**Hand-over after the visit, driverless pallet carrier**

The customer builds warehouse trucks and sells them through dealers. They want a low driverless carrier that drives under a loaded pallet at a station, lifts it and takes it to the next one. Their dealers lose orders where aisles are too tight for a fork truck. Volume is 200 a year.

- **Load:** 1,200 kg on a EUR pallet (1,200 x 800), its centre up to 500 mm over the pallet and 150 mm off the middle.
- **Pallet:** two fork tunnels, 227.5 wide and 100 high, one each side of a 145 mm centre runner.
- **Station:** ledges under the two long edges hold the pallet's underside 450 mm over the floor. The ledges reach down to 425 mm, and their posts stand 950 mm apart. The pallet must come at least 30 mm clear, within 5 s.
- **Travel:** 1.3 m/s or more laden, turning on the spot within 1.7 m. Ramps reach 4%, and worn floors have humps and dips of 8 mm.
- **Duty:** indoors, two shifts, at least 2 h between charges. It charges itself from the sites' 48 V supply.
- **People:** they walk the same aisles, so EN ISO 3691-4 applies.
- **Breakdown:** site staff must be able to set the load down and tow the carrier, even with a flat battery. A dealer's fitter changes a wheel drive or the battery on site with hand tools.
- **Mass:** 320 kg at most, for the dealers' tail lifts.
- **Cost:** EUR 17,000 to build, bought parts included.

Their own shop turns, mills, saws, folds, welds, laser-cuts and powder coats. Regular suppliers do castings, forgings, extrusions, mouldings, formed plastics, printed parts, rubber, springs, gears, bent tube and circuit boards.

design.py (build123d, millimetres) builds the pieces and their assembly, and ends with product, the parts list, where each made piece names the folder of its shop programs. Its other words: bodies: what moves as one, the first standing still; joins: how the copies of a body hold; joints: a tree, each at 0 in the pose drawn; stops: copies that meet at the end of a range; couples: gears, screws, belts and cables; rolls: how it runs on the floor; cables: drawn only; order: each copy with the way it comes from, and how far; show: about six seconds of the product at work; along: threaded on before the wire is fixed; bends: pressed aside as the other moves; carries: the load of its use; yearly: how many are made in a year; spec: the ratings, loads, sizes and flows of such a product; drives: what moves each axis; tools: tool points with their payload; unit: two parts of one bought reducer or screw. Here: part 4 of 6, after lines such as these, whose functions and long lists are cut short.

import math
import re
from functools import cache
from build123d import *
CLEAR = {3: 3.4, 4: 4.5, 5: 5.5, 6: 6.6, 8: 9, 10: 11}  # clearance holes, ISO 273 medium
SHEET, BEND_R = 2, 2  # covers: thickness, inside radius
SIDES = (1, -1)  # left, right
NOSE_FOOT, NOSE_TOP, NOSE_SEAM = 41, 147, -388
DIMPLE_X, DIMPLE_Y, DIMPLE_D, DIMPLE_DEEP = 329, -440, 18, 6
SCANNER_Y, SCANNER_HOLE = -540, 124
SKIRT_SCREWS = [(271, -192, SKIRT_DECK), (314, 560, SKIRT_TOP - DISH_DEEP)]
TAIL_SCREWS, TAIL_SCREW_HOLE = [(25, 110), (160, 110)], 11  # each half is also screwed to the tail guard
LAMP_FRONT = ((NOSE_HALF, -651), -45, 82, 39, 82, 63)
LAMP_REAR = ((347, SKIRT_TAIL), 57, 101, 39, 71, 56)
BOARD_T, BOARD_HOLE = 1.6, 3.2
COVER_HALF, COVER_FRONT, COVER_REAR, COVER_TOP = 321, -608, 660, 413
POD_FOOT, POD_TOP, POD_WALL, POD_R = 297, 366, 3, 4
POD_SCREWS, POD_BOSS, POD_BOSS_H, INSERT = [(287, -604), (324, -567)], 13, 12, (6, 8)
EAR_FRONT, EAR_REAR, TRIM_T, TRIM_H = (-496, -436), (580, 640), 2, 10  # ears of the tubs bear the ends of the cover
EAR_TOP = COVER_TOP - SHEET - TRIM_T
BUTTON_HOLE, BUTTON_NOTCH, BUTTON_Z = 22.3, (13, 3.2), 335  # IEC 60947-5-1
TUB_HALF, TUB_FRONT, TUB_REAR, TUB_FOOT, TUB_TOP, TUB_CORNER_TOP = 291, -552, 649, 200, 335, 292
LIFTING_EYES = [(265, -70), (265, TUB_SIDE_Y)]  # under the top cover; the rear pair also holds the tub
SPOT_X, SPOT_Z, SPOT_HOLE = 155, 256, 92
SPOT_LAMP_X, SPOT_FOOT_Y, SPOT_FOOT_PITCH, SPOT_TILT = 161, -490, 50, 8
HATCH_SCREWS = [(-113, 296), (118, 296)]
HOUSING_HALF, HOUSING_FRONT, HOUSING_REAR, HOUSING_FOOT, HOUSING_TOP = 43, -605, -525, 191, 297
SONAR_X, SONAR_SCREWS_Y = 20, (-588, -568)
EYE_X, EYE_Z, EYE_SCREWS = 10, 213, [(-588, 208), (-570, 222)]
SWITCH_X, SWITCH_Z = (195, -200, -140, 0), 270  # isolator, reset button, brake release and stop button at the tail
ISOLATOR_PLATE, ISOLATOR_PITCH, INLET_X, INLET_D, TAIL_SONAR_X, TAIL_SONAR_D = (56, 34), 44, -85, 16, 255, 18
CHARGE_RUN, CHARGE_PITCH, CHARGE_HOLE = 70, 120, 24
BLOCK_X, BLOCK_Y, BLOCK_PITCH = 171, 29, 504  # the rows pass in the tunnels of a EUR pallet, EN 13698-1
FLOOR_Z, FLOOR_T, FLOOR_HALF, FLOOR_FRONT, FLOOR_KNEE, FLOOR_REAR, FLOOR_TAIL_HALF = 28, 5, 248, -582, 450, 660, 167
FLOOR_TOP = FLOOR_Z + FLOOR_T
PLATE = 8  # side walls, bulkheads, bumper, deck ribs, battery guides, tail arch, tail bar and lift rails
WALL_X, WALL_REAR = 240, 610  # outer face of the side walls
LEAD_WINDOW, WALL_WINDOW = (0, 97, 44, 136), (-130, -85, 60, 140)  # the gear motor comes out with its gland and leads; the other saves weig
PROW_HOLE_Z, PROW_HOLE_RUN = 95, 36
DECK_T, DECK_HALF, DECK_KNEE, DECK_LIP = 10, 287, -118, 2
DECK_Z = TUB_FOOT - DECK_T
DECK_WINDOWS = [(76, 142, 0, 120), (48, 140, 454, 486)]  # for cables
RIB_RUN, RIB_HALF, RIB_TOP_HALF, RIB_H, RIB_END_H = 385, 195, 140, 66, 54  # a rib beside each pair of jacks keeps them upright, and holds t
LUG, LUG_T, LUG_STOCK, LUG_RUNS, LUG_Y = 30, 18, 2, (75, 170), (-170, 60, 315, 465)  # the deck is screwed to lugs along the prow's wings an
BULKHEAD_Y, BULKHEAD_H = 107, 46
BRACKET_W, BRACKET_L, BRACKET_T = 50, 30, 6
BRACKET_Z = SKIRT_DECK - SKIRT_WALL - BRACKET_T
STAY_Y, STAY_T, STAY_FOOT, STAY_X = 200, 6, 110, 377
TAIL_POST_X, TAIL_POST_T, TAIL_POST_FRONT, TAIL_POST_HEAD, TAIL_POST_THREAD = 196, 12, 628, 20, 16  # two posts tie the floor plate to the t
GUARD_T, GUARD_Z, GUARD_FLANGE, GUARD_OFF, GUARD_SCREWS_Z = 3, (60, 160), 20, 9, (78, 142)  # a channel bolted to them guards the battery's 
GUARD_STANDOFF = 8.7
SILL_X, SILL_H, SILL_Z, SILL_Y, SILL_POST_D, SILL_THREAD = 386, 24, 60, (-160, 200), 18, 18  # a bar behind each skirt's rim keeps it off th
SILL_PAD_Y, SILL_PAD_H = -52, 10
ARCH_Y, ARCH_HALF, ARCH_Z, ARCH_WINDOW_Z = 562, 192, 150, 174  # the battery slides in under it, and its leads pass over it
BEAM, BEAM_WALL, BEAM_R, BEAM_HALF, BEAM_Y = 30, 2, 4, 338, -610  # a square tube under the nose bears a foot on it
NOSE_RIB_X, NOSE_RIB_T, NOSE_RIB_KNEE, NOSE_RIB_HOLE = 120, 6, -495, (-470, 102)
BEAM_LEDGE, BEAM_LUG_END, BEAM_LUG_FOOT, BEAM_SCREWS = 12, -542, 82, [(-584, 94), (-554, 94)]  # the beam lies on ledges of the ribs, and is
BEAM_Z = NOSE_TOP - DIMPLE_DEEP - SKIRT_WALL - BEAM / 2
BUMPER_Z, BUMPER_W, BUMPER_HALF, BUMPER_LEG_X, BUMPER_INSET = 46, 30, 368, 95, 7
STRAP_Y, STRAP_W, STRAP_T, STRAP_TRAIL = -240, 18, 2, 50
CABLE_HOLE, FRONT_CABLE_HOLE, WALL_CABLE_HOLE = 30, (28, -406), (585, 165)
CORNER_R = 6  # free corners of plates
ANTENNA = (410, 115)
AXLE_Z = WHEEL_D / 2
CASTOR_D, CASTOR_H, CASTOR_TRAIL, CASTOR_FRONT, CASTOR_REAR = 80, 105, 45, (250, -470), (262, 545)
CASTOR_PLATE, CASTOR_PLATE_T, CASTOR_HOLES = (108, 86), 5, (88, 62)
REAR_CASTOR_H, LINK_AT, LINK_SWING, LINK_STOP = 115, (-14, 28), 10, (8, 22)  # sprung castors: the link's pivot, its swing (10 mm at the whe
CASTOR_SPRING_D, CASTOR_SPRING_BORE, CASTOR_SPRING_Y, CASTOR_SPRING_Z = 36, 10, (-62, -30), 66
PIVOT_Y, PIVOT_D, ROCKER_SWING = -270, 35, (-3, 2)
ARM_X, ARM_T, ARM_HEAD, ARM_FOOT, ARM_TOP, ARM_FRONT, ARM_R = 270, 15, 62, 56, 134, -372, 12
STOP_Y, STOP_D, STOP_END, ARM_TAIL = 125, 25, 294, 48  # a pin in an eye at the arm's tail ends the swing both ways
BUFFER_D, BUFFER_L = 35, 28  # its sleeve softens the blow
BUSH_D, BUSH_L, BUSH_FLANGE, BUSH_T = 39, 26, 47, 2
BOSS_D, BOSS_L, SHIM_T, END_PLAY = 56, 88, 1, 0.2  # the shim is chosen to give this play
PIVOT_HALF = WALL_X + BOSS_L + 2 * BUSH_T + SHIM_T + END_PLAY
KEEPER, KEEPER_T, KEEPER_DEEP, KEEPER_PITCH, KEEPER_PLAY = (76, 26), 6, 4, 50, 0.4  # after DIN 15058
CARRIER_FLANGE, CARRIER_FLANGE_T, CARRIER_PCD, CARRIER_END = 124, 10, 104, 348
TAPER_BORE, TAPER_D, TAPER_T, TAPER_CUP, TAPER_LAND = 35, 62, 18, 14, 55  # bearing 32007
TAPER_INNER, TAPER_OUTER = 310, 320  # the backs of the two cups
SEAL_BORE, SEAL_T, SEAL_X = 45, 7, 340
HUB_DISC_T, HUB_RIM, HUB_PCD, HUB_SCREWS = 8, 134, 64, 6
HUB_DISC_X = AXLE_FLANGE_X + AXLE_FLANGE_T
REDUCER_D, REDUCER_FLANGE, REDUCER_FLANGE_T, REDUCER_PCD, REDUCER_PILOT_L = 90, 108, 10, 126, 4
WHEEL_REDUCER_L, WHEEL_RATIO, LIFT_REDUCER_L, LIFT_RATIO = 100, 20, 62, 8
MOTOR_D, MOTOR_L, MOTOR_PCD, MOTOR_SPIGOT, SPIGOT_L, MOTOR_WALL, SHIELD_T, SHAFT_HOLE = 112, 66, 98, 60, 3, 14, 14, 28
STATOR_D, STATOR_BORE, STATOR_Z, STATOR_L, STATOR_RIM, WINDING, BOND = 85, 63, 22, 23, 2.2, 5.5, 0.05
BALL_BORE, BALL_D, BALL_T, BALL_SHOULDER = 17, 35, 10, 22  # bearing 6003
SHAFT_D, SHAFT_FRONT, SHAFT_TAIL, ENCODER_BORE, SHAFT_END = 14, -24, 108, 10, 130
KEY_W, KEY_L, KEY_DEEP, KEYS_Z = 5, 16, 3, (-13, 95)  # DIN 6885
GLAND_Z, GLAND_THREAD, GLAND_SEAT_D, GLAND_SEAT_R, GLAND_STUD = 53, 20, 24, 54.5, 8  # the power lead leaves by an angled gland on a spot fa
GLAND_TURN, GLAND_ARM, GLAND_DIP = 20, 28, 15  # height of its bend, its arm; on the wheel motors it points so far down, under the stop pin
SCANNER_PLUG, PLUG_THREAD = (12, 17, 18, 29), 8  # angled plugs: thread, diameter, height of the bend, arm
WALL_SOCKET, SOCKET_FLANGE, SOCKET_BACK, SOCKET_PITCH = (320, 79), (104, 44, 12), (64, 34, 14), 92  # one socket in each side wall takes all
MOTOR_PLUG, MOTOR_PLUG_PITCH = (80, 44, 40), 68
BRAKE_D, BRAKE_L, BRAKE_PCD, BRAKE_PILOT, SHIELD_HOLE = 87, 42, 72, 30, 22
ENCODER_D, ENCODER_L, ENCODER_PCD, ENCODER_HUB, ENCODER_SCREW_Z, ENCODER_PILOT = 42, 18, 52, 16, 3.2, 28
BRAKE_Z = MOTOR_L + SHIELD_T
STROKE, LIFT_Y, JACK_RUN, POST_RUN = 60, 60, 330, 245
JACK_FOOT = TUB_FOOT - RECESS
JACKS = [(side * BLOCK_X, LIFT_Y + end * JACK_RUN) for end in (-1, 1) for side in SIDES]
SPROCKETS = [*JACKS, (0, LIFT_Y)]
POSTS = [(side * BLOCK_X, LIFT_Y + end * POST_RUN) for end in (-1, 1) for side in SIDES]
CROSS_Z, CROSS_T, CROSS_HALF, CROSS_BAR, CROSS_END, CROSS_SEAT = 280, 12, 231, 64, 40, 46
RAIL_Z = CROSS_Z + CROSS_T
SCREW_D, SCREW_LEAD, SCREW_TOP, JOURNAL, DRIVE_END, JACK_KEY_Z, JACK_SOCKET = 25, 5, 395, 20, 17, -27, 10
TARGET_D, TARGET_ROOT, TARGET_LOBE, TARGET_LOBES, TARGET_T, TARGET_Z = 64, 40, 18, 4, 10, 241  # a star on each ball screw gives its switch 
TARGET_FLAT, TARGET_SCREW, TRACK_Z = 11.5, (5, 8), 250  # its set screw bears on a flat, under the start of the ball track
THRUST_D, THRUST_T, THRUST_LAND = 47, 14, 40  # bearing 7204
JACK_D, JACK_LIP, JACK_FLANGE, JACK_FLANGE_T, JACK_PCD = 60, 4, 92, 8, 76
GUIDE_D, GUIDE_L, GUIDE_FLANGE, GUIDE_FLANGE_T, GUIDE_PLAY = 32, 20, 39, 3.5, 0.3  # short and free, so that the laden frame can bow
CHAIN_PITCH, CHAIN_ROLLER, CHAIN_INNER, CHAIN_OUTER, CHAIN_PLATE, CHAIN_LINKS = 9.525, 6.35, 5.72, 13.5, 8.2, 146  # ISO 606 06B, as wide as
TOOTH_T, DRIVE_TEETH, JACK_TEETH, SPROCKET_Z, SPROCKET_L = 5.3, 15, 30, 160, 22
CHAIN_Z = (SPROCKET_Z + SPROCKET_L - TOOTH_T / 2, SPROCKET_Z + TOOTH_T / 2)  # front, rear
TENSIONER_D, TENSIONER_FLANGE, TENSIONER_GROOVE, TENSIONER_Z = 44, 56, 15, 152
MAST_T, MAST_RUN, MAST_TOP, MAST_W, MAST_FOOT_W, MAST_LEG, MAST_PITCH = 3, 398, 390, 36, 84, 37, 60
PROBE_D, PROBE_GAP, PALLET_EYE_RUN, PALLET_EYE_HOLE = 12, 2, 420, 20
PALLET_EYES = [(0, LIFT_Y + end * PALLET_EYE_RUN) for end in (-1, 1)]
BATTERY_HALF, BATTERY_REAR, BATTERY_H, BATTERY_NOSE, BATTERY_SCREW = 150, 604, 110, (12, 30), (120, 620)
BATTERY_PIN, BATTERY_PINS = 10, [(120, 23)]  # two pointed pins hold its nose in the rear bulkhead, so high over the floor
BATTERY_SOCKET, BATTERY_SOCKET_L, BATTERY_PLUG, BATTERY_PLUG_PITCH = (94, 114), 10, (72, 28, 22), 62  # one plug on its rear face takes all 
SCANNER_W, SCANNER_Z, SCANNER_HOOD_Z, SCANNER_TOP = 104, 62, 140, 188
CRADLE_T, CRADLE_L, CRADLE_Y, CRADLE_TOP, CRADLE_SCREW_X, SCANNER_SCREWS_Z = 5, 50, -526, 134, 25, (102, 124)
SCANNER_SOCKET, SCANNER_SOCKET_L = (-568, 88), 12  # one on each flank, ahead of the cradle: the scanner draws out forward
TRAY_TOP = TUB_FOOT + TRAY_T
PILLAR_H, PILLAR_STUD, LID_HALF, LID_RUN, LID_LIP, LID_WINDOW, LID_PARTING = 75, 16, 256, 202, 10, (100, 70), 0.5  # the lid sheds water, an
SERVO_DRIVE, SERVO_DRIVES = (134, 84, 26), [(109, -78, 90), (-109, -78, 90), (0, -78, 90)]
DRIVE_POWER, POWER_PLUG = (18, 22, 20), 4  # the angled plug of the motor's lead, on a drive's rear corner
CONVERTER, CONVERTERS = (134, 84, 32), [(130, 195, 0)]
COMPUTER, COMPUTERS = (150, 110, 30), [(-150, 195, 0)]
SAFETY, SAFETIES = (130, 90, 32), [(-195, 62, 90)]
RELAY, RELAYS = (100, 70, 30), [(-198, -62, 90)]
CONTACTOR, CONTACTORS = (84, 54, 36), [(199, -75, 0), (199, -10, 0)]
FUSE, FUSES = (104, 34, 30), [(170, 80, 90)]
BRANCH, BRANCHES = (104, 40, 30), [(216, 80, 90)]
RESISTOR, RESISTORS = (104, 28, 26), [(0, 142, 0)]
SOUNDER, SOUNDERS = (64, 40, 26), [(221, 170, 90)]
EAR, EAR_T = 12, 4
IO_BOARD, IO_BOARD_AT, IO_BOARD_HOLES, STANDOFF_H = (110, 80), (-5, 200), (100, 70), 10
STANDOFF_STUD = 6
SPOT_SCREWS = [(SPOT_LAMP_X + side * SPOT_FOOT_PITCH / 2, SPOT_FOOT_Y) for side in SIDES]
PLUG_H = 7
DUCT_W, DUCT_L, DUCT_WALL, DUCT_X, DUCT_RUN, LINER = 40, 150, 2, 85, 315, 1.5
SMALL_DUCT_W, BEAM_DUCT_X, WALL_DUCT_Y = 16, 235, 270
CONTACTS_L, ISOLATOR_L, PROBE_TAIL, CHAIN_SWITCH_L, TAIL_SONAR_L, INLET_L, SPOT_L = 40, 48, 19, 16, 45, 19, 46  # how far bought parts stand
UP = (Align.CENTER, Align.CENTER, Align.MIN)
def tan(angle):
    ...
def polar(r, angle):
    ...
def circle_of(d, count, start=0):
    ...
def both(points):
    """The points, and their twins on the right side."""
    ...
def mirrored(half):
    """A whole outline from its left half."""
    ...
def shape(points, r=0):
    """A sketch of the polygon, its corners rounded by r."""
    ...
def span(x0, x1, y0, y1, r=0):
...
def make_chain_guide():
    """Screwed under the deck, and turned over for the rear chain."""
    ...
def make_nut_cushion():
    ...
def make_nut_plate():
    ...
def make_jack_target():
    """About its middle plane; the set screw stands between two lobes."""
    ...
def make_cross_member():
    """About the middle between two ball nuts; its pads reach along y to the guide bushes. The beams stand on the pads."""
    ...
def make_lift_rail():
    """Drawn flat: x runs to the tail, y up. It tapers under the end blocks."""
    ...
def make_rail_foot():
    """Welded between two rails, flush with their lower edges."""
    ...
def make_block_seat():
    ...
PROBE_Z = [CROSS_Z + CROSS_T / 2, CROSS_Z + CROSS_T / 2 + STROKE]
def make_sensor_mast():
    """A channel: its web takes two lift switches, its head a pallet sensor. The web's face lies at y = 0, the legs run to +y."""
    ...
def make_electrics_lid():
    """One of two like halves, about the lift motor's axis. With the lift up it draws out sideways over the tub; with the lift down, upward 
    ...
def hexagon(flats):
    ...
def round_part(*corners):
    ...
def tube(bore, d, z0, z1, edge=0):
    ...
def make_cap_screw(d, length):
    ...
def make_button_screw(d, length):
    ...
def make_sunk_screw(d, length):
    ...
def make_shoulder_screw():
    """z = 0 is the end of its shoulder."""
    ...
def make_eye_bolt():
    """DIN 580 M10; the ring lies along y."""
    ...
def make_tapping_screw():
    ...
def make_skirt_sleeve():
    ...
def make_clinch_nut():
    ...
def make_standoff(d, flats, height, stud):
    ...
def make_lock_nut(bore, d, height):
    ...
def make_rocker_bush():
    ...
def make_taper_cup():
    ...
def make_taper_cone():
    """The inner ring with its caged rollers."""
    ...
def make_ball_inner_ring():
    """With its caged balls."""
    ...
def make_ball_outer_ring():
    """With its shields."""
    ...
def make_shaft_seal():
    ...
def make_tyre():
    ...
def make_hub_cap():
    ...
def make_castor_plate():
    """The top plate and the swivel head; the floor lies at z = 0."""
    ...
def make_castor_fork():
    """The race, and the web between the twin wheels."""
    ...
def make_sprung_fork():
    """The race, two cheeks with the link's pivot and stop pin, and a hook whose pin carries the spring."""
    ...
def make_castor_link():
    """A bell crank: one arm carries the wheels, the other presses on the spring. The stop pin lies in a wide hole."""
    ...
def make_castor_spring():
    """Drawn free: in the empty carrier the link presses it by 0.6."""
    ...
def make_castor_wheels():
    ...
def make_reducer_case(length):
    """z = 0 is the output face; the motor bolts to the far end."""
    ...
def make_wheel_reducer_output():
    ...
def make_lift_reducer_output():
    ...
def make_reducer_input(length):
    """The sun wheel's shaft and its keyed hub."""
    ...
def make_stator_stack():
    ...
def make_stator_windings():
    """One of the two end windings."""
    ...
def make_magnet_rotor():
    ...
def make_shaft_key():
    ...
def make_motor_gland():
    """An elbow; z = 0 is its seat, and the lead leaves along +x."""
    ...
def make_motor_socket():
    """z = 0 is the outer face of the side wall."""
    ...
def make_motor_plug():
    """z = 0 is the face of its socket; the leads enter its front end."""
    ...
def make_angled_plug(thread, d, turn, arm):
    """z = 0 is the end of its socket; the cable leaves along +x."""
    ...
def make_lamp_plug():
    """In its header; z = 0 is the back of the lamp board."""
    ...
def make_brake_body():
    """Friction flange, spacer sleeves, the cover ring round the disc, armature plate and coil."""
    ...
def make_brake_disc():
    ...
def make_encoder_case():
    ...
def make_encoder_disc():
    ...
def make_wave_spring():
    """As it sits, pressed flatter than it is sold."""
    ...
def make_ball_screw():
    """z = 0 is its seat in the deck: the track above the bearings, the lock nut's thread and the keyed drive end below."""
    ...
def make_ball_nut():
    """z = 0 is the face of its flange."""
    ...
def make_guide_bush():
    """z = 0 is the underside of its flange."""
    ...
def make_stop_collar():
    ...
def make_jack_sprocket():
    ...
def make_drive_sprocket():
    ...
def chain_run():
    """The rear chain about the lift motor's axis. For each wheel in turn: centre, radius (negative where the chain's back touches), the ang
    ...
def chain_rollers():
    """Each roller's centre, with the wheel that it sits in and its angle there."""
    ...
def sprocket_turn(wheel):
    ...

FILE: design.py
def make_chain():
    def loop(grow):
        edges, run = [], chain_run()
        for (centre, r, come, leave), after in zip(run, run[1:] + run[:1]):
            arc = [centre + Vector(polar(r + grow, angle)) for angle in (come, (come + leave) / 2, leave)]
            edges += [Edge.make_three_point_arc(*arc), Edge.make_line(arc[2], after[0] + Vector(polar(after[1] + grow, after[2])))]
        return Wire(edges)

    plates = Face(loop(CHAIN_PLATE / 2)) - Face(loop(-CHAIN_PLATE / 2))
    with BuildPart() as chain:
        for side in SIDES:
            extrude(level(side * CHAIN_INNER / 2) * plates, (CHAIN_OUTER - CHAIN_INNER) / 2, dir=(0, 0, side))
        extrude(discs([(at.X, at.Y) for at, _, _ in chain_rollers()], CHAIN_ROLLER), CHAIN_INNER / 2, both=True)
    return chain.part


def plug_spots(size, count):
    """Along the top of a unit, in two or three rows if there are many."""
    rows = (0,) if count < 4 else (-size[1] / 4, size[1] / 4) if count < 15 else (-size[1] / 3, 0, size[1] / 3)
    each = math.ceil(count / len(rows))
    return [((k - (each - 1) / 2) * (size[0] - 2 * EAR - 4) / each, row) for row in rows for k in range(each)][:count]


def make_unit(size, plugs, fins=0, drum=False, power=False):
    """An electrical unit with two mounting ears and keyed plugs on top."""
    length, width, height = size
    with BuildPart() as unit:
        with BuildSketch():
            RectangleRounded(length, 20 if drum else width, 4)
            add(discs(unit_holes(size, [(0, 0, 0)]), CLEAR[4]), mode=Mode.SUBTRACT)
        extrude(amount=EAR_T)
        extrude(discs([(0, 0)], width) if drum else span(EAR - length / 2, length / 2 - EAR, -width / 2, width / 2, 3), height)
        if fins:
            with Locations((0, 0, EAR_T + 2)), GridLocations((length - 2 * EAR - 8) / fins, width, fins, 2):
                Box(4, 12, height, align=UP, mode=Mode.SUBTRACT)
        with Locations(*[(x, y, height) for x, y in plug_spots(size, plugs)]):
            Box(11, 13, PLUG_H, align=UP)
        if power:
            with Locations((*plug_spots(size, plugs)[POWER_PLUG], height)):
                Box(*DRIVE_POWER, align=UP)
    return unit.part


def battery_plug_screws():
    return around([BATTERY_SOCKET], BATTERY_PLUG_PITCH, 2)


def make_battery():
    nose, (across, along) = BULKHEAD_Y + PLATE, BATTERY_NOSE
    pin = round_part((0, 0), (BATTERY_PIN, 0), (BATTERY_PIN, PLATE), (3, PLATE + BATTERY_PIN), (0, PLATE + BATTERY_PIN))
    with BuildPart() as battery:
        extrude(level(FLOOR_TOP) * shape(mirrored([(BATTERY_HALF - across, nose), (BATTERY_HALF, nose + along), (BATTERY_HALF, BATTERY_REAR)]), 6), BATTERY_H)
        for x, y in both([BATTERY_SCREW]):
            extrude(level(FLOOR_TOP) * (span(x - 16, x + 16, BATTERY_REAR - 6, y + 14, 4) - discs([(x, y)], CLEAR[6])), EAR_T)
        add([facing(nose) * Pos(x, FLOOR_TOP + z) * pin for x, z in both(BATTERY_PINS)])
        extrude(level(FLOOR_TOP + 70) * (span(-50, 50, BATTERY_REAR - 12, BATTERY_REAR + 30, 10) - span(-42, 42, BATTERY_REAR, BATTERY_REAR + 22, 4)), 12)  # handle
        with BuildSketch(facing(BATTERY_REAR)):  # socket
            with Locations(BATTERY_SOCKET):
                RectangleRounded(*BATTERY_PLUG[:2], 3)
                add(plug_key(0.2), mode=Mode.SUBTRACT)
            add(discs(battery_plug_screws(), 4), mode=Mode.SUBTRACT)
        extrude(amount=-BATTERY_SOCKET_L)
    return battery.part


def plug_key(play=0):
    """The insert of a rectangular plug goes in one way only."""
    return shape(mirrored([(22 + play, -8 - play), (25 + play, 8 + play)]), 2)


def make_battery_plug():
    """z = 0 is the face of the socket; it points to the nose."""
    width, height, depth = BATTERY_PLUG
    with BuildPart() as plug:
        with BuildSketch():
            RectangleRounded(width, height, 3)
            add(discs(circle_of(BATTERY_PLUG_PITCH, 2), CLEAR[4]), mode=Mode.SUBTRACT)
        extrude(amount=-depth)
        extrude(plug_key(), BATTERY_SOCKET_L - 1)
    return plug.part


def make_scanner_case():
    with BuildPart() as case:
        extrude(level(SCANNER_Z) * span(-SCANNER_W / 2, SCANNER_W / 2, -SCANNER_W / 2, SCANNER_W / 2, 16), SCANNER_HOOD_Z - SCANNER_Z)
        for side in SIDES:
            extrude(flank(side * SCANNER_W / 2) * discs([(CRADLE_Y - SCANNER_Y, z) for z in SCANNER_SCREWS_Z], 5), -side * 10, mode=Mode.SUBTRACT)
            extrude(flank(side * SCANNER_W / 2) * Pos(-SCANNER_Y) * discs([SCANNER_SOCKET], SCANNER_PLUG[0]), side * SCANNER_SOCKET_L)
    return case.part


def make_scanner_hood():
    return round_part((0, SCANNER_HOOD_Z), (SCANNER_W, SCANNER_HOOD_Z), (SCANNER_W, SCANNER_HOOD_Z + 12, 2), (96, SCANNER_HOOD_Z + 14), (76, SCANNER_TOP - 6), (76, SCANNER_TOP, 2), (0, SCANNER_TOP))


def make_stop_button_body():
    with BuildPart() as body:
        revolve(turned((0, -14), (22, -14), (22, 1), (29.5, 1), (29.5, 15, 1.2), (24, 15), (24, 21), (0, 21)))
        extrude(level(1) * keyway(BUTTON_NOTCH[0] - 0.3, BUTTON_NOTCH[1] - 0.2), -POD_WALL)
    return body.part


def make_legend_plate():
    with BuildPart() as plate:
        extrude(discs([(0, 0)], 60) - discs([(0, 0)], BUTTON_HOLE) - keyway(*BUTTON_NOTCH), 1)
    return plate.part


def make_stop_button_head():
    with BuildPart() as head:
        revolve(turned((0, 21), (38, 21, 1), (35, 46), (0, 48)))
        fillet(head.edges().filter_by(GeomType.CIRCLE).sort_by(Axis.Z)[-1], 3)
        with Locations((0, 0, 27)), PolarLocations(19.5, 12):  # flutes for the fingers that twist it
            Cylinder(2.8, 21, align=UP, mode=Mode.SUBTRACT)
    return head.part


def make_isolator_knob():
    """On its plate; two screws pass through plate and panel into the switch."""
    with BuildPart() as knob:
        with BuildSketch():
            RectangleRounded(*ISOLATOR_PLATE, 3)
            add(discs(circle_of(ISOLATOR_PITCH, 2), CLEAR[4]), mode=Mode.SUBTRACT)
        extrude(amount=WASHER_T)
        revolve(turned((0, -SHEET), (22, -SHEET), (22, 0), (32, 0), (32, 10, 2), (0, 10)))
        extrude(span(-3, 3, -3, 3), -14)  # spindle
        extrude(level(10) * span(-5, 5, -14, 14, 3), 12)
    return knob.part

def make_isolator_contacts():
    """z = 0 is the back of the panel."""
    with BuildPart() as switch:
        with BuildSketch():
            RectangleRounded(*ISOLATOR_PLATE, 3)
        extrude(amount=-ISOLATOR_L)
        extrude(discs(circle_of(ISOLATOR_PITCH, 2), 4) + span(-3.1, 3.1, -3.1, 3.1), -13, mode=Mode.SUBTRACT)
    return switch.part


def make_operator(*bezel, bow=0):
    """A 22 mm operator with the lug that keeps it from turning; z = 0 is the face of the panel. A key switch has a bow."""
    with BuildPart() as operator:
        revolve(turned((0, -13), (22, -13), (22, 0), *bezel))
        extrude(keyway(BUTTON_NOTCH[0] - 0.3, BUTTON_NOTCH[1] - 0.2), -SHEET)
        if bow:
            extrude(flank(-1) * span(-bow / 2, bow / 2, 0, bow, bow / 3), 2)
    return operator.part


def make_contact_block():
    """The fixing ring and the contacts behind a 22 mm operator; z = 0 is the back of the panel."""
    with BuildPart() as block:
        Cylinder(14.5, 12, rotation=(180, 0, 0), align=UP)
        extrude(level(-12) * span(-15, 15, -13, 13, 2), 12 - CONTACTS_L)
        extrude(discs([(0, 0)], 22), -13, mode=Mode.SUBTRACT)
    return block.part


def spot_plane():
    return Plane((SPOT_LAMP_X, TUB_FRONT - 3, SPOT_Z), x_dir=(1, 0, 0), z_dir=(0, -1, -tan(SPOT_TILT)))


def make_spot_case():
    """A finned lamp on its tilting stirrup."""
    seat = TUB_FOOT + SHEET
    fins = [corner for z in (-SPOT_L, 8 - SPOT_L, 16 - SPOT_L) for corner in ((76, z), (76, z + 4), (64, z + 4), (64, z + 8))]
    with BuildPart() as case:
        add(spot_plane() * round_part((0, -SPOT_L), *fins, (76, -22), (76, 0, 1), (69, 0), (69, -3), (0, -3)))
        with BuildSketch(level(seat)):
            add(span(SPOT_LAMP_X - 41, SPOT_LAMP_X + 41, TUB_FRONT + 10, SPOT_FOOT_Y + 10))
            add(discs(SPOT_SCREWS, CLEAR[5]), mode=Mode.SUBTRACT)
        extrude(amount=3)
        for x in (SPOT_LAMP_X - 41, SPOT_LAMP_X + 37):
            extrude(flank(x) * shape([(TUB_FRONT + 10, seat), (TUB_FRONT + 44, seat), (TUB_FRONT + 24, SPOT_Z + 10), (TUB_FRONT + 10, SPOT_Z + 10)]), 4)
    return case.part


def make_spot_lens():
    """With a dome over each of its nine LEDs."""
    with BuildPart() as lens:
        revolve(turned((0, -3), (69, -3), (69, 0), (66, 2), (0, 2)))
        with BuildPart():
            with Locations((0, 0, -5)), GridLocations(17, 17, 3, 3):
                Sphere(10.5, rotation=(90, 0, 0))
            split(bisect_by=level(1))
    return lens.part


def make_sonar_case():
    with BuildPart() as case:
        extrude(facing(HOUSING_FRONT + 46) * span(SONAR_X - 18, SONAR_X + 18, HOUSING_TOP, HOUSING_TOP + 42, 3), 42)
        extrude(facing(HOUSING_FRONT + 4) * discs([(SONAR_X - 14, HOUSING_TOP + z) for z in (7, 35)], 3.5), 1)  # status lamps
        extrude(level(HOUSING_TOP) * discs([(SONAR_X, y) for y in SONAR_SCREWS_Y], 4), 9, mode=Mode.SUBTRACT)
    return case.part


def make_eye_case():
    with BuildPart() as case:
        extrude(facing(HOUSING_FRONT + 42) * span(-2, HOUSING_HALF - SHEET, EYE_Z - 13, EYE_Z + 15, 2), 37)
        extrude(facing(HOUSING_FRONT + 5) * discs([(EYE_X + 4, EYE_Z - 10.5)], 3), 1)  # status lamp
        extrude(flank(HOUSING_HALF - SHEET) * discs(EYE_SCREWS, 3), -9, mode=Mode.SUBTRACT)
    return case.part


def make_eye_lens():
    with BuildPart() as lens:
        extrude(span(-8, 8, -8, 8, 2), 1.5)
    return lens.part


def make_probe(tail, nose, d=PROBE_D, flats=17):
    """A threaded barrel with one of its nuts; z = 0 is the face of the bracket."""
    with BuildPart() as probe:
        revolve(turned((0, -tail), (d, -tail, 0.5), (d, nose, 0.5), (0, nose)))
        extrude(hexagon(flats), 4)
    return probe.part


def make_probe_nut(d=PROBE_D, flats=17):
    with BuildPart() as nut:
        extrude(hexagon(flats) - discs([(0, 0)], d), 4)
    return nut.part


def make_service_inlet():
    return round_part((0, -INLET_L), (INLET_D, -INLET_L, 0.8), (INLET_D, 0), (20, 0), (20, 4, 0.5), (12, 4, 0.5), (12, -5), (8.4, -5), (8.4, 3), (0, 3))


def make_charge_block():
    """z = 0 is the underside of the roof."""
    with BuildPart() as block:
        with BuildSketch():
            RectangleRounded(CHARGE_PITCH + 24, 70, 6)
            add(discs(both([(CHARGE_PITCH / 2, 0)]), 5), mode=Mode.SUBTRACT)
            add(discs(both([(CHARGE_PITCH / 4, 0)]), 10), mode=Mode.SUBTRACT)
        extrude(amount=-10)
    return block.part


def make_charge_contact():
    with BuildPart() as contact:
        extrude(level(-10) * span(-15, 15, -30, 30, 3), -3)
        revolve(turned((0, -10), (10, -10), (10, 0), (16, 0), (16, 5), (10, 5), (10, 10), (0, 10)))
    return contact.part


def make_antenna():
    return round_part((0, -PLATE - 4), (10, -PLATE - 4), (10, 0), (46, 0), (46, 10), (34, 18), (0, 18))


def make_set_screw(d, length):
    with BuildPart() as screw:
        revolve(turned((0, -length), (d, -length, 0.12 * d), (d, 0), (0, 0)))
        extrude(hexagon(d / 2), -d / 2, mode=Mode.SUBTRACT)
    return screw.part


def make_cable_bush():
    bore, d = CABLE_HOLE - 3, CABLE_HOLE + 0.6
    return round_part((bore, -DECK_T - SHEET), (d, -DECK_T - SHEET, 0.8), (d, 0), (d + 5, 0), (d + 5, 2, 0.5), (bore, 2, 1))


def make_edge_strip(x0, x1, y0, y1):
    """Lines a window, about its middle."""
    with BuildPart() as strip:
        with BuildSketch():
            RectangleRounded(x1 - x0, y1 - y0, 2 * CORNER_R)
            RectangleRounded(x1 - x0 - 2 * LINER, y1 - y0 - 2 * LINER, 2 * CORNER_R - LINER, mode=Mode.SUBTRACT)
        extrude(amount=DECK_T)
    return strip.part


def make_open_strip(x0, x1, y0, y1, start):
    """Lines a window that is open toward -x, from start on."""
    with BuildPart() as strip:
        with Locations(((x0 + x1) / 2, (y0 + y1) / 2)):
            add(make_edge_strip(x0, x1, y0, y1))
        split(bisect_by=flank(start))
    return strip.part


def make_edge_trim():
    """Clips over an ear; z = 0 is the ear's top."""
    with BuildPart() as trim:
        with BuildSketch(Plane.XZ):
            add(span(-SHEET / 2 - TRIM_T, SHEET / 2 + TRIM_T, TRIM_T - TRIM_H, TRIM_T, TRIM_T / 2))
            add(span(0.1 - SHEET / 2, SHEET / 2 - 0.1, -TRIM_H, 0), mode=Mode.SUBTRACT)
        extrude(amount=(EAR_FRONT[1] - EAR_FRONT[0]) / 2 - SHEET, both=True)
    return trim.part


def make_cable_duct(width):
    with BuildPart() as duct:
        with BuildSketch(Plane.XZ):
            add(span(-width / 2, width / 2, 0, width))
            add(span(DUCT_WALL - width / 2, width / 2 - DUCT_WALL, DUCT_WALL, width - DUCT_WALL), mode=Mode.SUBTRACT)
        extrude(amount=DUCT_L / 2, both=True)
        with Locations((0, 0, width / 2)), GridLocations(0, DUCT_L / 8, 1, 7):  # slots for ties
            Box(width, 4, width / 2, mode=Mode.SUBTRACT)
    return duct.part


def make_static_strap():
    """It hangs from the floor plate and trails on the ground."""
    start, knee, under = STRAP_Y - STRAP_W / 2, STRAP_Y + STRAP_W, FLOOR_Z - STRAP_T
    with BuildPart() as strap:
        with BuildSketch(Plane.YZ):
            add(shape([(start, FLOOR_Z), (knee, FLOOR_Z), (knee + STRAP_TRAIL, STRAP_T + 0.5), (knee + STRAP_TRAIL, 0.5), (knee, under), (start, under)]))
        extrude(amount=STRAP_W / 2, both=True)
        extrude(level(under) * discs([(0, STRAP_Y)], CLEAR[5]), STRAP_T, mode=Mode.SUBTRACT)
    return strap.part


# ================================================================ places
HERE, FLIP = Location(), Rot(0, 180, 0)


def each(places, z=0, points=((0, 0),), turn=HERE):
    """On each of the places, at these points of its level z."""
    return [Location(at) * Pos(x, y, z) * turn for at in places for x, y, *_ in points]


def upright(z, points, turn=HERE):
    return each([HERE], z, points, turn)


def on_flanks(x, points, turn=HERE):
    """At points (y, z) on both sides, facing outward."""
    return [place((side * x, y, z), (side, 0, 0), (0, 1, 0)) * turn for side in SIDES for y, z in points]


def left_and_right(z, thickness):
    """A flat piece of the left side, and the same turned over for the right."""
    return [Pos(0, 0, z), Pos(0, 0, z + thickness) * FLIP]


def window_middles(k):
    x0, x1, y0, y1 = DECK_WINDOWS[k]
    return both([((x0 + x1) / 2, (y0 + y1) / 2)])


def board_place(lamp, side):
    plane = lamp_board_plane(lamp)
    at, out = plane.origin, plane.z_dir
    return place((side * at.X, at.Y, at.Z), (side * out.X, out.Y, 0), (-out.Y, side * out.X, 0)) * Pos(0, 0, -BOARD_T)


AT_WHEEL, AT_PIVOT = on_flanks(0, [(0, AXLE_Z)]), on_flanks(0, [(PIVOT_Y, AXLE_Z)])
AT_WHEEL_REDUCER = [place((side * ARM_X, 0, AXLE_Z), (-side, 0, 0), (0, 1, 0)) for side in SIDES]
AT_LIFT_REDUCER = place((0, LIFT_Y, TUB_FOOT), (0, 0, 1), (1, 0, 0))
AT_MOTOR = [*each(AT_WHEEL_REDUCER, WHEEL_REDUCER_L), *each([AT_LIFT_REDUCER], LIFT_REDUCER_L)]
GLAND_WAYS = [*[(0, side * tan(GLAND_DIP), -1) for side in SIDES], (0, 0, -1)]
AT_GLAND = [at * place((GLAND_SEAT_R, 0, GLAND_Z), (1, 0, 0), way) for at, way in zip(AT_MOTOR, GLAND_WAYS)]
AT_SOCKET = on_flanks(WALL_X, [WALL_SOCKET])
AT_MOTOR_PLUG = each(AT_SOCKET, SOCKET_FLANGE[2])
AT_SCANNER_PLUG = on_flanks(SCANNER_W / 2 + SCANNER_SOCKET_L, [SCANNER_SOCKET])
AT_BATTERY_PLUG = Location(facing(BATTERY_REAR + BATTERY_SOCKET_L)) * Pos(BATTERY_SOCKET)
BOSS_X = WALL_X + BUSH_T + END_PLAY / 2
CASTORS = both([CASTOR_FRONT]) + both([CASTOR_REAR])
AT_CASTOR = upright(0, CASTORS[:2]) + upright(REAR_CASTOR_H - CASTOR_H, CASTORS[2:])
AT_GUARD = Location(tail_plane(GUARD_FACE))
AT_LID = [Pos(0, LIFT_Y) * Rot(0, 0, 90 - 90 * side) for side in SIDES]
AT_JACK = [Pos(x, y) * Rot(0, 0, turn) for (x, y), turn in zip(JACKS, (sprocket_turn(3) + 180, sprocket_turn(1) + 180, sprocket_turn(1), sprocket_turn(3)))]
AT_LIFT_OUTPUT = AT_LIFT_REDUCER * Rot(0, 0, sprocket_turn(0))
AT_CHAIN_GUIDE = chain_guide_places()
AT_CHAIN_SWITCH = [place((side * BLOCK_X, LIFT_Y + end * (RIB_RUN + PLATE / 2), TARGET_Z), (0, end, 0), (1, 0, 0)) for end in (-1, 1) for side in SIDES]
AT_COLLAR = upright(RAIL_Z + GUIDE_FLANGE_T + STROKE, POSTS)
AT_MAST = [Pos(0, LIFT_Y + end * MAST_RUN) * Rot(0, 0, 90 - 90 * end) for end in (-1, 1)]
AT_PROBE = [*[at * place((0, 0, z), (0, -1, 0), (1, 0, 0)) for at in AT_MAST for z in PROBE_Z], *upright(MAST_TOP, PALLET_EYES)]
AT_LAMP = [board_place(lamp, side) for lamp in (LAMP_FRONT, LAMP_REAR) for side in SIDES]
AT_SLEEVE = [Pos(*at) for at in both([(DIMPLE_X, DIMPLE_Y, NOSE_TOP - DIMPLE_DEEP)]) + both(SKIRT_SCREWS)] + each([tail_plane()], 0, on_tail(both(TAIL_SCREWS)))
AT_STOP = [Location(button_plane(side)) for side in SIDES]
AT_ISOLATOR, AT_RESET, AT_RELEASE, AT_TAIL_STOP, AT_INLET, *AT_TAIL_SONAR = (place((x, TUB_REAR, SWITCH_Z), (0, 1, 0), (1, 0, 0)) for x in (*SWITCH_X, INLET_X, TAIL_SONAR_X, -TAIL_SONAR_X))
AT_CHARGE = Location(roof_plane()) * Pos(0, -CHARGE_RUN, -SHEET)
AT_IO_BOARD = Pos(*IO_BOARD_AT, TRAY_TOP + STANDOFF_H)
AT_CLINCH = [*on_flanks(TUB_HALF - SHEET, HATCH_SCREWS[:1], FLIP), *upright(TUB_FOOT, SPOT_SCREWS, FLIP), *on_flanks(TUB_HALF - SHEET, HATCH_SCREWS[1:], FLIP)]
AT_TRIM = upright(EAR_TOP, [at for ends in (EAR_FRONT, EAR_REAR) for at in both([(TUB_HALF - SHEET / 2, sum(ends) / 2)])])
AT_FRAME_BUSH = [*[place((*on_wing(PROW_HOLE_RUN, side=side), PROW_HOLE_Z), (side, -1, 0), (0, 0, 1)) for side in SIDES],
                 *on_flanks(NOSE_RIB_X + NOSE_RIB_T / 2, [NOSE_RIB_HOLE]), *on_flanks(WALL_X, [WALL_CABLE_HOLE])]
AT_ARCH_STRIP = each([facing(ARCH_Y)], (PLATE - DECK_T) / 2, [(x, ARCH_WINDOW_Z) for x, _ in window_middles(1)])
AT_SMALL_DUCT = [*upright(BEAM_Z - BEAM / 2, both([(BEAM_DUCT_X, BEAM_Y)]), FLIP * Rot(0, 0, 90)),
                 *on_flanks(WALL_X - PLATE, [(WALL_DUCT_Y, ANTENNA[1])], FLIP * Rot(0, 0, 90))]
AT_DRIVE, AT_CONVERTER, AT_COMPUTER, AT_SAFETY, AT_RELAY, AT_CONTACTOR, AT_FUSE, AT_SOUNDER, AT_BRANCH, AT_RESISTOR = ([Pos(x, y, TRAY_TOP) * Rot(0, 0, turn) for x, y, turn in places] for _, places in UNITS)
PLUGS = {SERVO_DRIVE: 9, CONVERTER: 3, COMPUTER: 20, SAFETY: 17, RELAY: 6, CONTACTOR: 3, FUSE: 3, SOUNDER: 1, BRANCH: 6, RESISTOR: 2}
WASHER_T, END_WASHER_T, LOCK_NUT_T, JACK_NUT_T = 3, 5, 8, 6
CHAIN_SWITCH_NOSE = RIB_RUN + PLATE / 2 - JACK_RUN - TARGET_D / 2 - PROBE_GAP

if __name__ == "__main__":
    side_wall, bulkhead, castor_pad, stop_pin, nose_bracket = make_side_wall(), make_bulkhead(), make_rear_castor_pad(), make_stop_pin(), make_nose_bracket()
    skirt_bracket, skirt_stay, outrigger, pod_plate, edge_trim = make_skirt_bracket(), make_skirt_stay(), make_outrigger(), make_pod_plate(), make_edge_trim()
    lug, deck_rib, nose_rib, battery_guide, buffer = make_deck_lug(), make_deck_rib(), make_nose_rib(), make_battery_guide(), tube(STOP_D - 0.1, BUFFER_D, STOP_END - 2 - BUFFER_L, STOP_END - 2, 1)
    cable_bush, duct, small_duct, strips = make_cable_bush(), make_cable_duct(DUCT_W), make_cable_duct(SMALL_DUCT_W), [make_edge_strip(*window) for window in DECK_WINDOWS]
    arm, rocker_pad, boss, bush = make_rocker_arm(), make_rocker_pad(), make_rocker_boss(), make_rocker_bush()
    carrier, wheel_axle, hub, tyre, hub_cap = make_wheel_carrier(), make_wheel_axle(), make_wheel_hub(), make_tyre(), make_hub_cap()
    cup, cone, seal, wheel_nut = make_taper_cup(), make_taper_cone(), make_shaft_seal(), make_lock_nut(TAPER_BORE, 52, LOCK_NUT_T)
    castor_plate, castor_fork, castor_wheels = make_castor_plate(), make_castor_fork(), make_castor_wheels()
    wheel_case, wheel_output, wheel_input = make_reducer_case(WHEEL_REDUCER_L), make_wheel_reducer_output(), make_reducer_input(WHEEL_REDUCER_L)
    housing, shield, shaft, key = make_motor_housing(), make_motor_shield(), make_motor_shaft(), make_shaft_key()
    gland, socket, motor_plug, scanner_plug = make_motor_gland(), make_motor_socket(), make_motor_plug(), make_angled_plug(*SCANNER_PLUG)
    stack, winding, magnets = make_stator_stack(), make_stator_windings(), make_magnet_rotor()
    inner_ring, outer_ring = make_ball_inner_ring(), make_ball_outer_ring()
    brake, brake_disc, encoder, encoder_disc = make_brake_body(), make_brake_disc(), make_encoder_case(), make_encoder_disc()
    jack_housing, ball_screw, ball_nut, jack_nut = make_jack_housing(), make_ball_screw(), make_ball_nut(), make_lock_nut(JOURNAL, 32, JACK_NUT_T)
    thrust_inner, thrust_outer = round_part((JOURNAL, 0, 0.6), (33.4, 0), (33.4, 2 * THRUST_T), (JOURNAL, 2 * THRUST_T, 0.6)), tube(33.5, THRUST_D, 0, 2 * THRUST_T, 0.6)
    jack_sprocket, chain, tensioner, tensioner_pin = make_jack_sprocket(), make_chain(), make_chain_tensioner(), make_tensioner_pin()
    foot, post, guide_bush, collar = make_post_foot(), make_guide_post(), make_guide_bush(), make_stop_collar()
    cross_member, rail, seat, block = make_cross_member(), make_lift_rail(), make_block_seat(), make_load_block()
    chain_guide, cushion, shoulder_screw, wiper, eye_bolt = make_chain_guide(), make_nut_cushion(), make_shoulder_screw(), make_block_wiper(), make_eye_bolt()
    mast, probe_nut, antenna = make_sensor_mast(), make_probe_nut(), make_antenna()
    lift_switch, pallet_sensor = make_probe(PROBE_TAIL, MAST_RUN - JACK_RUN - CROSS_BAR / 2 - PROBE_GAP), make_probe(PROBE_TAIL, COVER_TOP - SHEET - MAST_TOP)
    chain_switch, tail_sonar, sonar_nut = make_probe(CHAIN_SWITCH_NOSE, CHAIN_SWITCH_L), make_probe(TAIL_SONAR_L, 10, TAIL_SONAR_D, 24), make_probe_nut(TAIL_SONAR_D, 24)
    servo_drive, contactor = make_unit(SERVO_DRIVE, PLUGS[SERVO_DRIVE], fins=7, power=True), make_unit(CONTACTOR, PLUGS[CONTACTOR], drum=True)
    tub_side, hatch, side_panel, lamp_board, lamp_plug = make_tub_side(), make_hatch(), make_side_panel(), make_lamp_board(), make_lamp_plug()
    standoff, pillar = make_standoff(3, 5.5, STANDOFF_H, STANDOFF_STUD), make_standoff(6, 10, PILLAR_H, PILLAR_STUD)
    stop_body, stop_head, contact_block, charge_contact = make_stop_button_body(), make_stop_button_head(), make_contact_block(), make_charge_contact()
    legend, nose_pad, clinch_nut, tapping_screw = make_legend_plate(), round_part((0, 0), (20, 0), (20, DIMPLE_DEEP, 1), (0, DIMPLE_DEEP)), make_clinch_nut(), make_tapping_screw()
    end_washer, sprocket_washer, washer = tube(CLEAR[10], 50, 0, END_WASHER_T, 0.5), tube(CLEAR[6], 28, 0, WASHER_T), tube(8.4, 16, 0, 1.6)
    shim, small_washer, insert = tube(PIVOT_D, 45, 0, SHIM_T), tube(6.4, 12, 0, 1.6), tube(5, INSERT[0], -INSERT[1], 0)
    wave_spring, set_screw, deck_screw, sill_screw = make_wave_spring(), make_set_screw(3, 4), make_sunk_screw(8, 25), make_sunk_screw(8, 20)
    sill_post, sill, sill_pad, tail_post, beam_lug = make_sill_post(), make_sill(), round_part((0, 0), (20, 0), (20, SILL_PAD_H, 2), (0, SILL_PAD_H)), make_tail_post(), make_beam_lug()
    sprung_fork, castor_link, castor_spring, guard_standoff = make_sprung_fork(), make_castor_link(), make_castor_spring(), tube(6, GUARD_STANDOFF, 0, GUARD_T + GUARD_OFF)
    nut_plate, target, target_screw, rail_foot, lid = make_nut_plate(), make_jack_target(), make_set_screw(*TARGET_SCREW), make_rail_foot(), make_electrics_lid()
    lid_strip, wall_strip = make_open_strip(*[side * half for half in LID_WINDOW for side in (-1, 1)], LID_PARTING), make_open_strip(*LEAD_WINDOW, REDUCER_D / 2 + CORNER_R)
    sleeve, cap, button = make_skirt_sleeve(), make_cap_screw, make_button_screw
    assembly = Compound(children=[
        Pos(0, 0, FLOOR_Z) * make_floor_plate(),  # Floor plate-1
        *[at * side_wall for at in each([flank(WALL_X - PLATE), flank(-WALL_X)])],  # Side wall
        HERE * make_prow(),  # Prow-1
        *[at * bulkhead for at in each([facing(-BULKHEAD_Y), facing(BULKHEAD_Y + PLATE)], 0, [(0, FLOOR_TOP)])],  # Bulkhead
        *[at * battery_guide for at in left_and_right(FLOOR_TOP, PLATE)],  # Battery guide
        *[at * lug for at in upright(DECK_Z - LUG_T, WING_LUGS, Rot(0, 0, 45)) + upright(DECK_Z - LUG_T, WALL_LUGS)],  # Deck lug
        Pos(0, 0, DECK_Z) * make_deck(),  # Deck-1
        *[at * deck_rib for at in each([facing(LIFT_Y + end * RIB_RUN + PLATE / 2) for end in (-1, 1)], 0, [(0, TUB_FOOT)])],  # Deck rib
        *[at * deck_screw for at in upright(TUB_FOOT, LUGS)],  # Deck screw
        *[at * eye_bolt for at in upright(TUB_FOOT, both(LIFTING_EYES[:1])) + upright(TUB_FOOT + SHEET, both(LIFTING_EYES[1:]))],  # Eye bolt
        *[at * castor_pad for at in upright(REAR_CASTOR_H, CASTORS[2:])],  # Rear castor pad
        *[at * stop_pin for at in on_flanks(0, [(STOP_Y, AXLE_Z)])],  # Stop pin
        *[at * buffer for at in on_flanks(0, [(STOP_Y, AXLE_Z)])],  # Stop buffer
        *[at * skirt_bracket for at in left_and_right(BRACKET_Z, BRACKET_T)],  # Skirt bracket
        *[Pos(0, STAY_Y) * Rot(0, 0, 90 - 90 * side) * Location(facing(STAY_T / 2)) * skirt_stay for side in SIDES],  # Skirt stay
        *[at * sill_post for at in on_flanks(0, SILL_POSTS)],  # Sill post
        *[at * sill for at in on_flanks(SILL_X, [(sum(SILL_Y) / 2, SILL_Z)])],  # Sill
        *[at * sill_screw for at in on_flanks(SILL_X + PLATE, SILL_POSTS)],  # Sill screw
        *[at * sill_pad for at in on_flanks(SILL_X + PLATE, [(SILL_PAD_Y, SILL_Z)])],  # Sill pad
        Pos(0, 0, BUMPER_Z) * make_bumper(),  # Bumper-1
        Location(facing(ARCH_Y)) * make_tail_arch(),  # Tail arch-1
        Pos(0, TAIL_BAR_Y, TAIL_BAR_Z) * make_tail_bar(),  # Tail bar-1
        *[at * tail_post for at in upright(0, both([(TAIL_POST_X, 0)]))],  # Tail post
        AT_GUARD * make_tail_guard(),  # Tail guard-1
        *[at * guard_standoff for at in each([AT_GUARD], -GUARD_T, on_tail(both(TAIL_SCREWS)))],  # Guard standoff
        *[at * button(6, 16) for at in each([AT_GUARD], 0, on_tail(both([(TAIL_POST_X, z) for z in GUARD_SCREWS_Z])))],  # Guard screw
        *[at * nose_rib for at in each([flank(side * NOSE_RIB_X - NOSE_RIB_T / 2) for side in SIDES])],  # Nose rib
        Pos(0, BEAM_Y, BEAM_Z) * make_nose_beam(),  # Nose beam-1

        *[at * beam_lug for at in each([flank(side * (NOSE_RIB_X + NOSE_RIB_T) - NOSE_RIB_T / 2) for side in SIDES])],  # Beam lug
        *[at * cap(6, 12) for at in on_flanks(NOSE_RIB_X + 1.5 * NOSE_RIB_T, BEAM_SCREWS)],  # Beam screw
        *[at * nose_bracket for at in upright(BEAM_Z, both([(DIMPLE_X, 0)]))],  # Nose bracket
        Location(flank(0)) * Pos(PIVOT_Y, AXLE_Z) * Rot(0, 0, -90) * make_rocker_axle(),  # Rocker axle-1
        Location(flank(WALL_X - PLATE - KEEPER_T)) * Pos(KEEPER_Y, AXLE_Z) * Rot(0, 0, 90) * make_keeper(),  # Keeper-1
        *[at * cap(6, 16) for at in each([flank(WALL_X)], 0, KEEPER_SCREWS)],  # Keeper screw
        *[at * shim for at in each(AT_PIVOT, BOSS_X + BOSS_L + BUSH_T)],  # Rocker shim
        *[at * end_washer for at in each(AT_PIVOT, PIVOT_HALF)],  # Axle washer
        *[at * cap(10, 25) for at in each(AT_PIVOT, PIVOT_HALF + END_WASHER_T)],  # Axle screw
        *[at * arm for at in each([flank(ARM_X), flank(-ARM_X - ARM_T)])],  # Rocker arm
        *[at * rocker_pad for at in left_and_right(CASTOR_H, ARM_T)],  # Rocker pad
        *[at * boss for at in each(AT_PIVOT, BOSS_X)],  # Rocker boss
        *[at * end * bush for at in AT_PIVOT for end in (Pos(0, 0, BOSS_X) * FLIP, Pos(0, 0, BOSS_X + BOSS_L))],  # Rocker bush
        *[at * carrier for at in AT_WHEEL],  # Wheel carrier
        *[at * cap(8, 20) for at in each(AT_WHEEL, ARM_X + ARM_T + CARRIER_FLANGE_T, circle_of(CARRIER_PCD, 4))],  # Carrier screw
        *[at * end * cup for at in AT_WHEEL for end in (Pos(0, 0, TAPER_INNER) * FLIP, Pos(0, 0, TAPER_OUTER))],  # Wheel bearing cup
        *[at * end * cone for at in AT_WHEEL for end in (Pos(0, 0, TAPER_INNER) * FLIP, Pos(0, 0, TAPER_OUTER))],  # Wheel bearing cone
        *[at * seal for at in each(AT_WHEEL, SEAL_X)],  # Shaft seal
        *[at * wheel_axle for at in AT_WHEEL],  # Wheel axle
        *[at * wheel_nut for at in each(AT_WHEEL, TAPER_INNER - TAPER_T, turn=FLIP)],  # Wheel lock nut
        *[at * hub for at in AT_WHEEL],  # Wheel hub
        *[at * tyre for at in AT_WHEEL],  # Tyre
        *[at * cap(8, 16) for at in each(AT_WHEEL, HUB_DISC_X + HUB_DISC_T, circle_of(HUB_PCD, HUB_SCREWS))],  # Wheel screw
        *[at * hub_cap for at in each(AT_WHEEL, HUB_DISC_X + HUB_DISC_T)],  # Hub cap
        *[at * castor_plate for at in AT_CASTOR[:2]],  # Castor plate
        *[at * castor_fork for at in AT_CASTOR[:2]],  # Castor fork
        *[Location(flank(x)) * Pos(y + CASTOR_TRAIL, CASTOR_D / 2) * castor_wheels for x, y in CASTORS[:2]],  # Castor wheels
        *[at * castor_plate for at in AT_CASTOR[2:]],  # Sprung castor plate
        *[at * sprung_fork for at in upright(0, CASTORS[2:])],  # Sprung castor fork
        *[at * castor_link for at in upright(0, CASTORS[2:])],  # Sprung castor link
        *[Location(facing(y + CASTOR_SPRING_Y[1])) * Pos(x, CASTOR_SPRING_Z) * castor_spring for x, y in CASTORS[2:]],  # Castor spring
        *[Location(flank(x)) * Pos(y + CASTOR_TRAIL, CASTOR_D / 2) * castor_wheels for x, y in CASTORS[2:]],  # Sprung castor wheels
        *[at * cap(8, 16) for at in each(AT_CASTOR, CASTOR_H - CASTOR_PLATE_T, castor_holes(), FLIP)],  # Castor screw
        *[at * wheel_case for at in AT_WHEEL_REDUCER],  # Wheel reducer case
        *[at * wheel_output for at in AT_WHEEL_REDUCER],  # Wheel reducer output
        *[at * wheel_input for at in AT_WHEEL_REDUCER],  # Wheel reducer input
        AT_LIFT_REDUCER * make_reducer_case(LIFT_REDUCER_L),  # Lift reducer case-1
        AT_LIFT_OUTPUT * make_lift_reducer_output(),  # Lift reducer output-1
        AT_LIFT_REDUCER * make_reducer_input(LIFT_REDUCER_L),  # Lift reducer input-1
        *[at * cap(8, 20) for at in each([*AT_WHEEL_REDUCER, AT_LIFT_REDUCER], REDUCER_FLANGE_T, circle_of(REDUCER_PCD, 4, 45))],  # Reducer screw
        *[at * housing for at in AT_MOTOR],  # Motor housing
        *[at * shield for at in AT_MOTOR],  # Motor shield
        *[at * shaft for at in AT_MOTOR],  # Motor shaft
        *[at * stack for at in AT_MOTOR],  # Stator
        *[at * Pos(0, 0, z) * winding for at in AT_MOTOR for z in (STATOR_Z - WINDING, STATOR_Z + STATOR_L)],  # Stator winding
        *[at * magnets for at in AT_MOTOR],  # Magnet rotor
        *[at * Pos(0, 0, z) * inner_ring for at in AT_MOTOR for z in (MOTOR_WALL - BALL_T, MOTOR_L - SPIGOT_L)],  # Motor bearing inner
        *[at * Pos(0, 0, z) * outer_ring for at in AT_MOTOR for z in (MOTOR_WALL - BALL_T, MOTOR_L - SPIGOT_L)],  # Motor bearing outer
        *[at * wave_spring for at in each(AT_MOTOR, MOTOR_L - SPIGOT_L + BALL_T)],  # Wave spring
        *[at * Pos(0, 0, z) * key for at in AT_MOTOR for z in KEYS_Z],  # Shaft key
        *[at * gland for at in AT_GLAND],  # Motor gland
        *[at * socket for at in AT_SOCKET],  # Motor socket
        *[at * cap(5, 20) for at in each(AT_MOTOR_PLUG, 0, circle_of(SOCKET_PITCH, 2))],  # Socket screw
        *[at * motor_plug for at in AT_MOTOR_PLUG],  # Motor plug
        *[at * cap(4, 16) for at in each(AT_MOTOR_PLUG, PLUG_THREAD, circle_of(MOTOR_PLUG_PITCH, 2))],  # Motor plug screw
        *[at * cap(6, 90) for at in each(AT_MOTOR, BRAKE_Z, circle_of(MOTOR_PCD, 4, 45))],  # Tie screw
        *[at * brake for at in each(AT_MOTOR, BRAKE_Z)],  # Brake
        *[at * brake_disc for at in each(AT_MOTOR, BRAKE_Z)],  # Brake disc
        *[at * cap(4, 50) for at in each(AT_MOTOR, BRAKE_Z + BRAKE_L, circle_of(BRAKE_PCD, 3, 60))],  # Brake screw
        *[at * encoder for at in each(AT_MOTOR, BRAKE_Z + BRAKE_L)],  # Encoder
        *[at * encoder_disc for at in each(AT_MOTOR, BRAKE_Z + BRAKE_L)],  # Encoder disc
        *[at * place((ENCODER_HUB / 2, 0, BRAKE_Z + BRAKE_L + ENCODER_SCREW_Z), (1, 0, 0), (0, 1, 0)) * set_screw for at in AT_MOTOR],  # Encoder set screw
        *[at * cap(3, 8) for at in each(AT_MOTOR, BRAKE_Z + BRAKE_L + 2, circle_of(ENCODER_PCD, 2, 90))],  # Encoder screw
        *[at * jack_housing for at in upright(JACK_FOOT, JACKS)],  # Jack housing
        *[at * cap(6, 16) for at in upright(JACK_FOOT + JACK_FLANGE_T, around(JACKS, JACK_PCD, 4, 45))],  # Jack screw
        *[at * thrust_outer for at in upright(JACK_FOOT, JACKS)],  # Jack bearing outer
        *[at * thrust_inner for at in upright(JACK_FOOT, JACKS)],  # Jack bearing inner
        *[at * ball_screw for at in each(AT_JACK, JACK_FOOT)],  # Ball screw
        *[at * target for at in each(AT_JACK, TARGET_Z)],  # Jack target
        *[at * place((TARGET_FLAT + TARGET_SCREW[1], 0, TARGET_Z), (1, 0, 0), (0, 1, 0)) * target_screw for at in AT_JACK],  # Target screw
        *[at * key for at in each(AT_JACK, JACK_FOOT + JACK_KEY_Z, [((DRIVE_END - SHAFT_D) / 2, 0)])],  # Jack key
        *[at * jack_nut for at in each(AT_JACK, JACK_FOOT, turn=FLIP)],  # Jack lock nut
        *[at * jack_sprocket for at in each(AT_JACK[:2], SPROCKET_Z + SPROCKET_L, turn=Rot(180, 0, 0)) + each(AT_JACK[2:], SPROCKET_Z)],  # Jack sprocket
        AT_LIFT_OUTPUT * Pos(0, 0, SPROCKET_Z - TUB_FOOT) * make_drive_sprocket(),  # Drive sprocket-1
        *[at * sprocket_washer for at in upright(SPROCKET_Z - WASHER_T, SPROCKETS)],  # Sprocket washer
        *[at * cap(6, 16) for at in upright(SPROCKET_Z - WASHER_T, SPROCKETS, FLIP)],  # Sprocket screw
        Pos(0, LIFT_Y, CHAIN_Z[0]) * Rot(0, 0, 180) * chain,  # Chain-1
        Pos(0, LIFT_Y, CHAIN_Z[1]) * chain,  # Chain-2
        *[at * chain_guide for at in AT_CHAIN_GUIDE],  # Chain guide
        *[at * button(5, 45) for at in upright(TENSIONER_Z, chain_guide_screws(), FLIP)],  # Chain guide screw
        *[at * chain_switch for at in AT_CHAIN_SWITCH],  # Chain switch
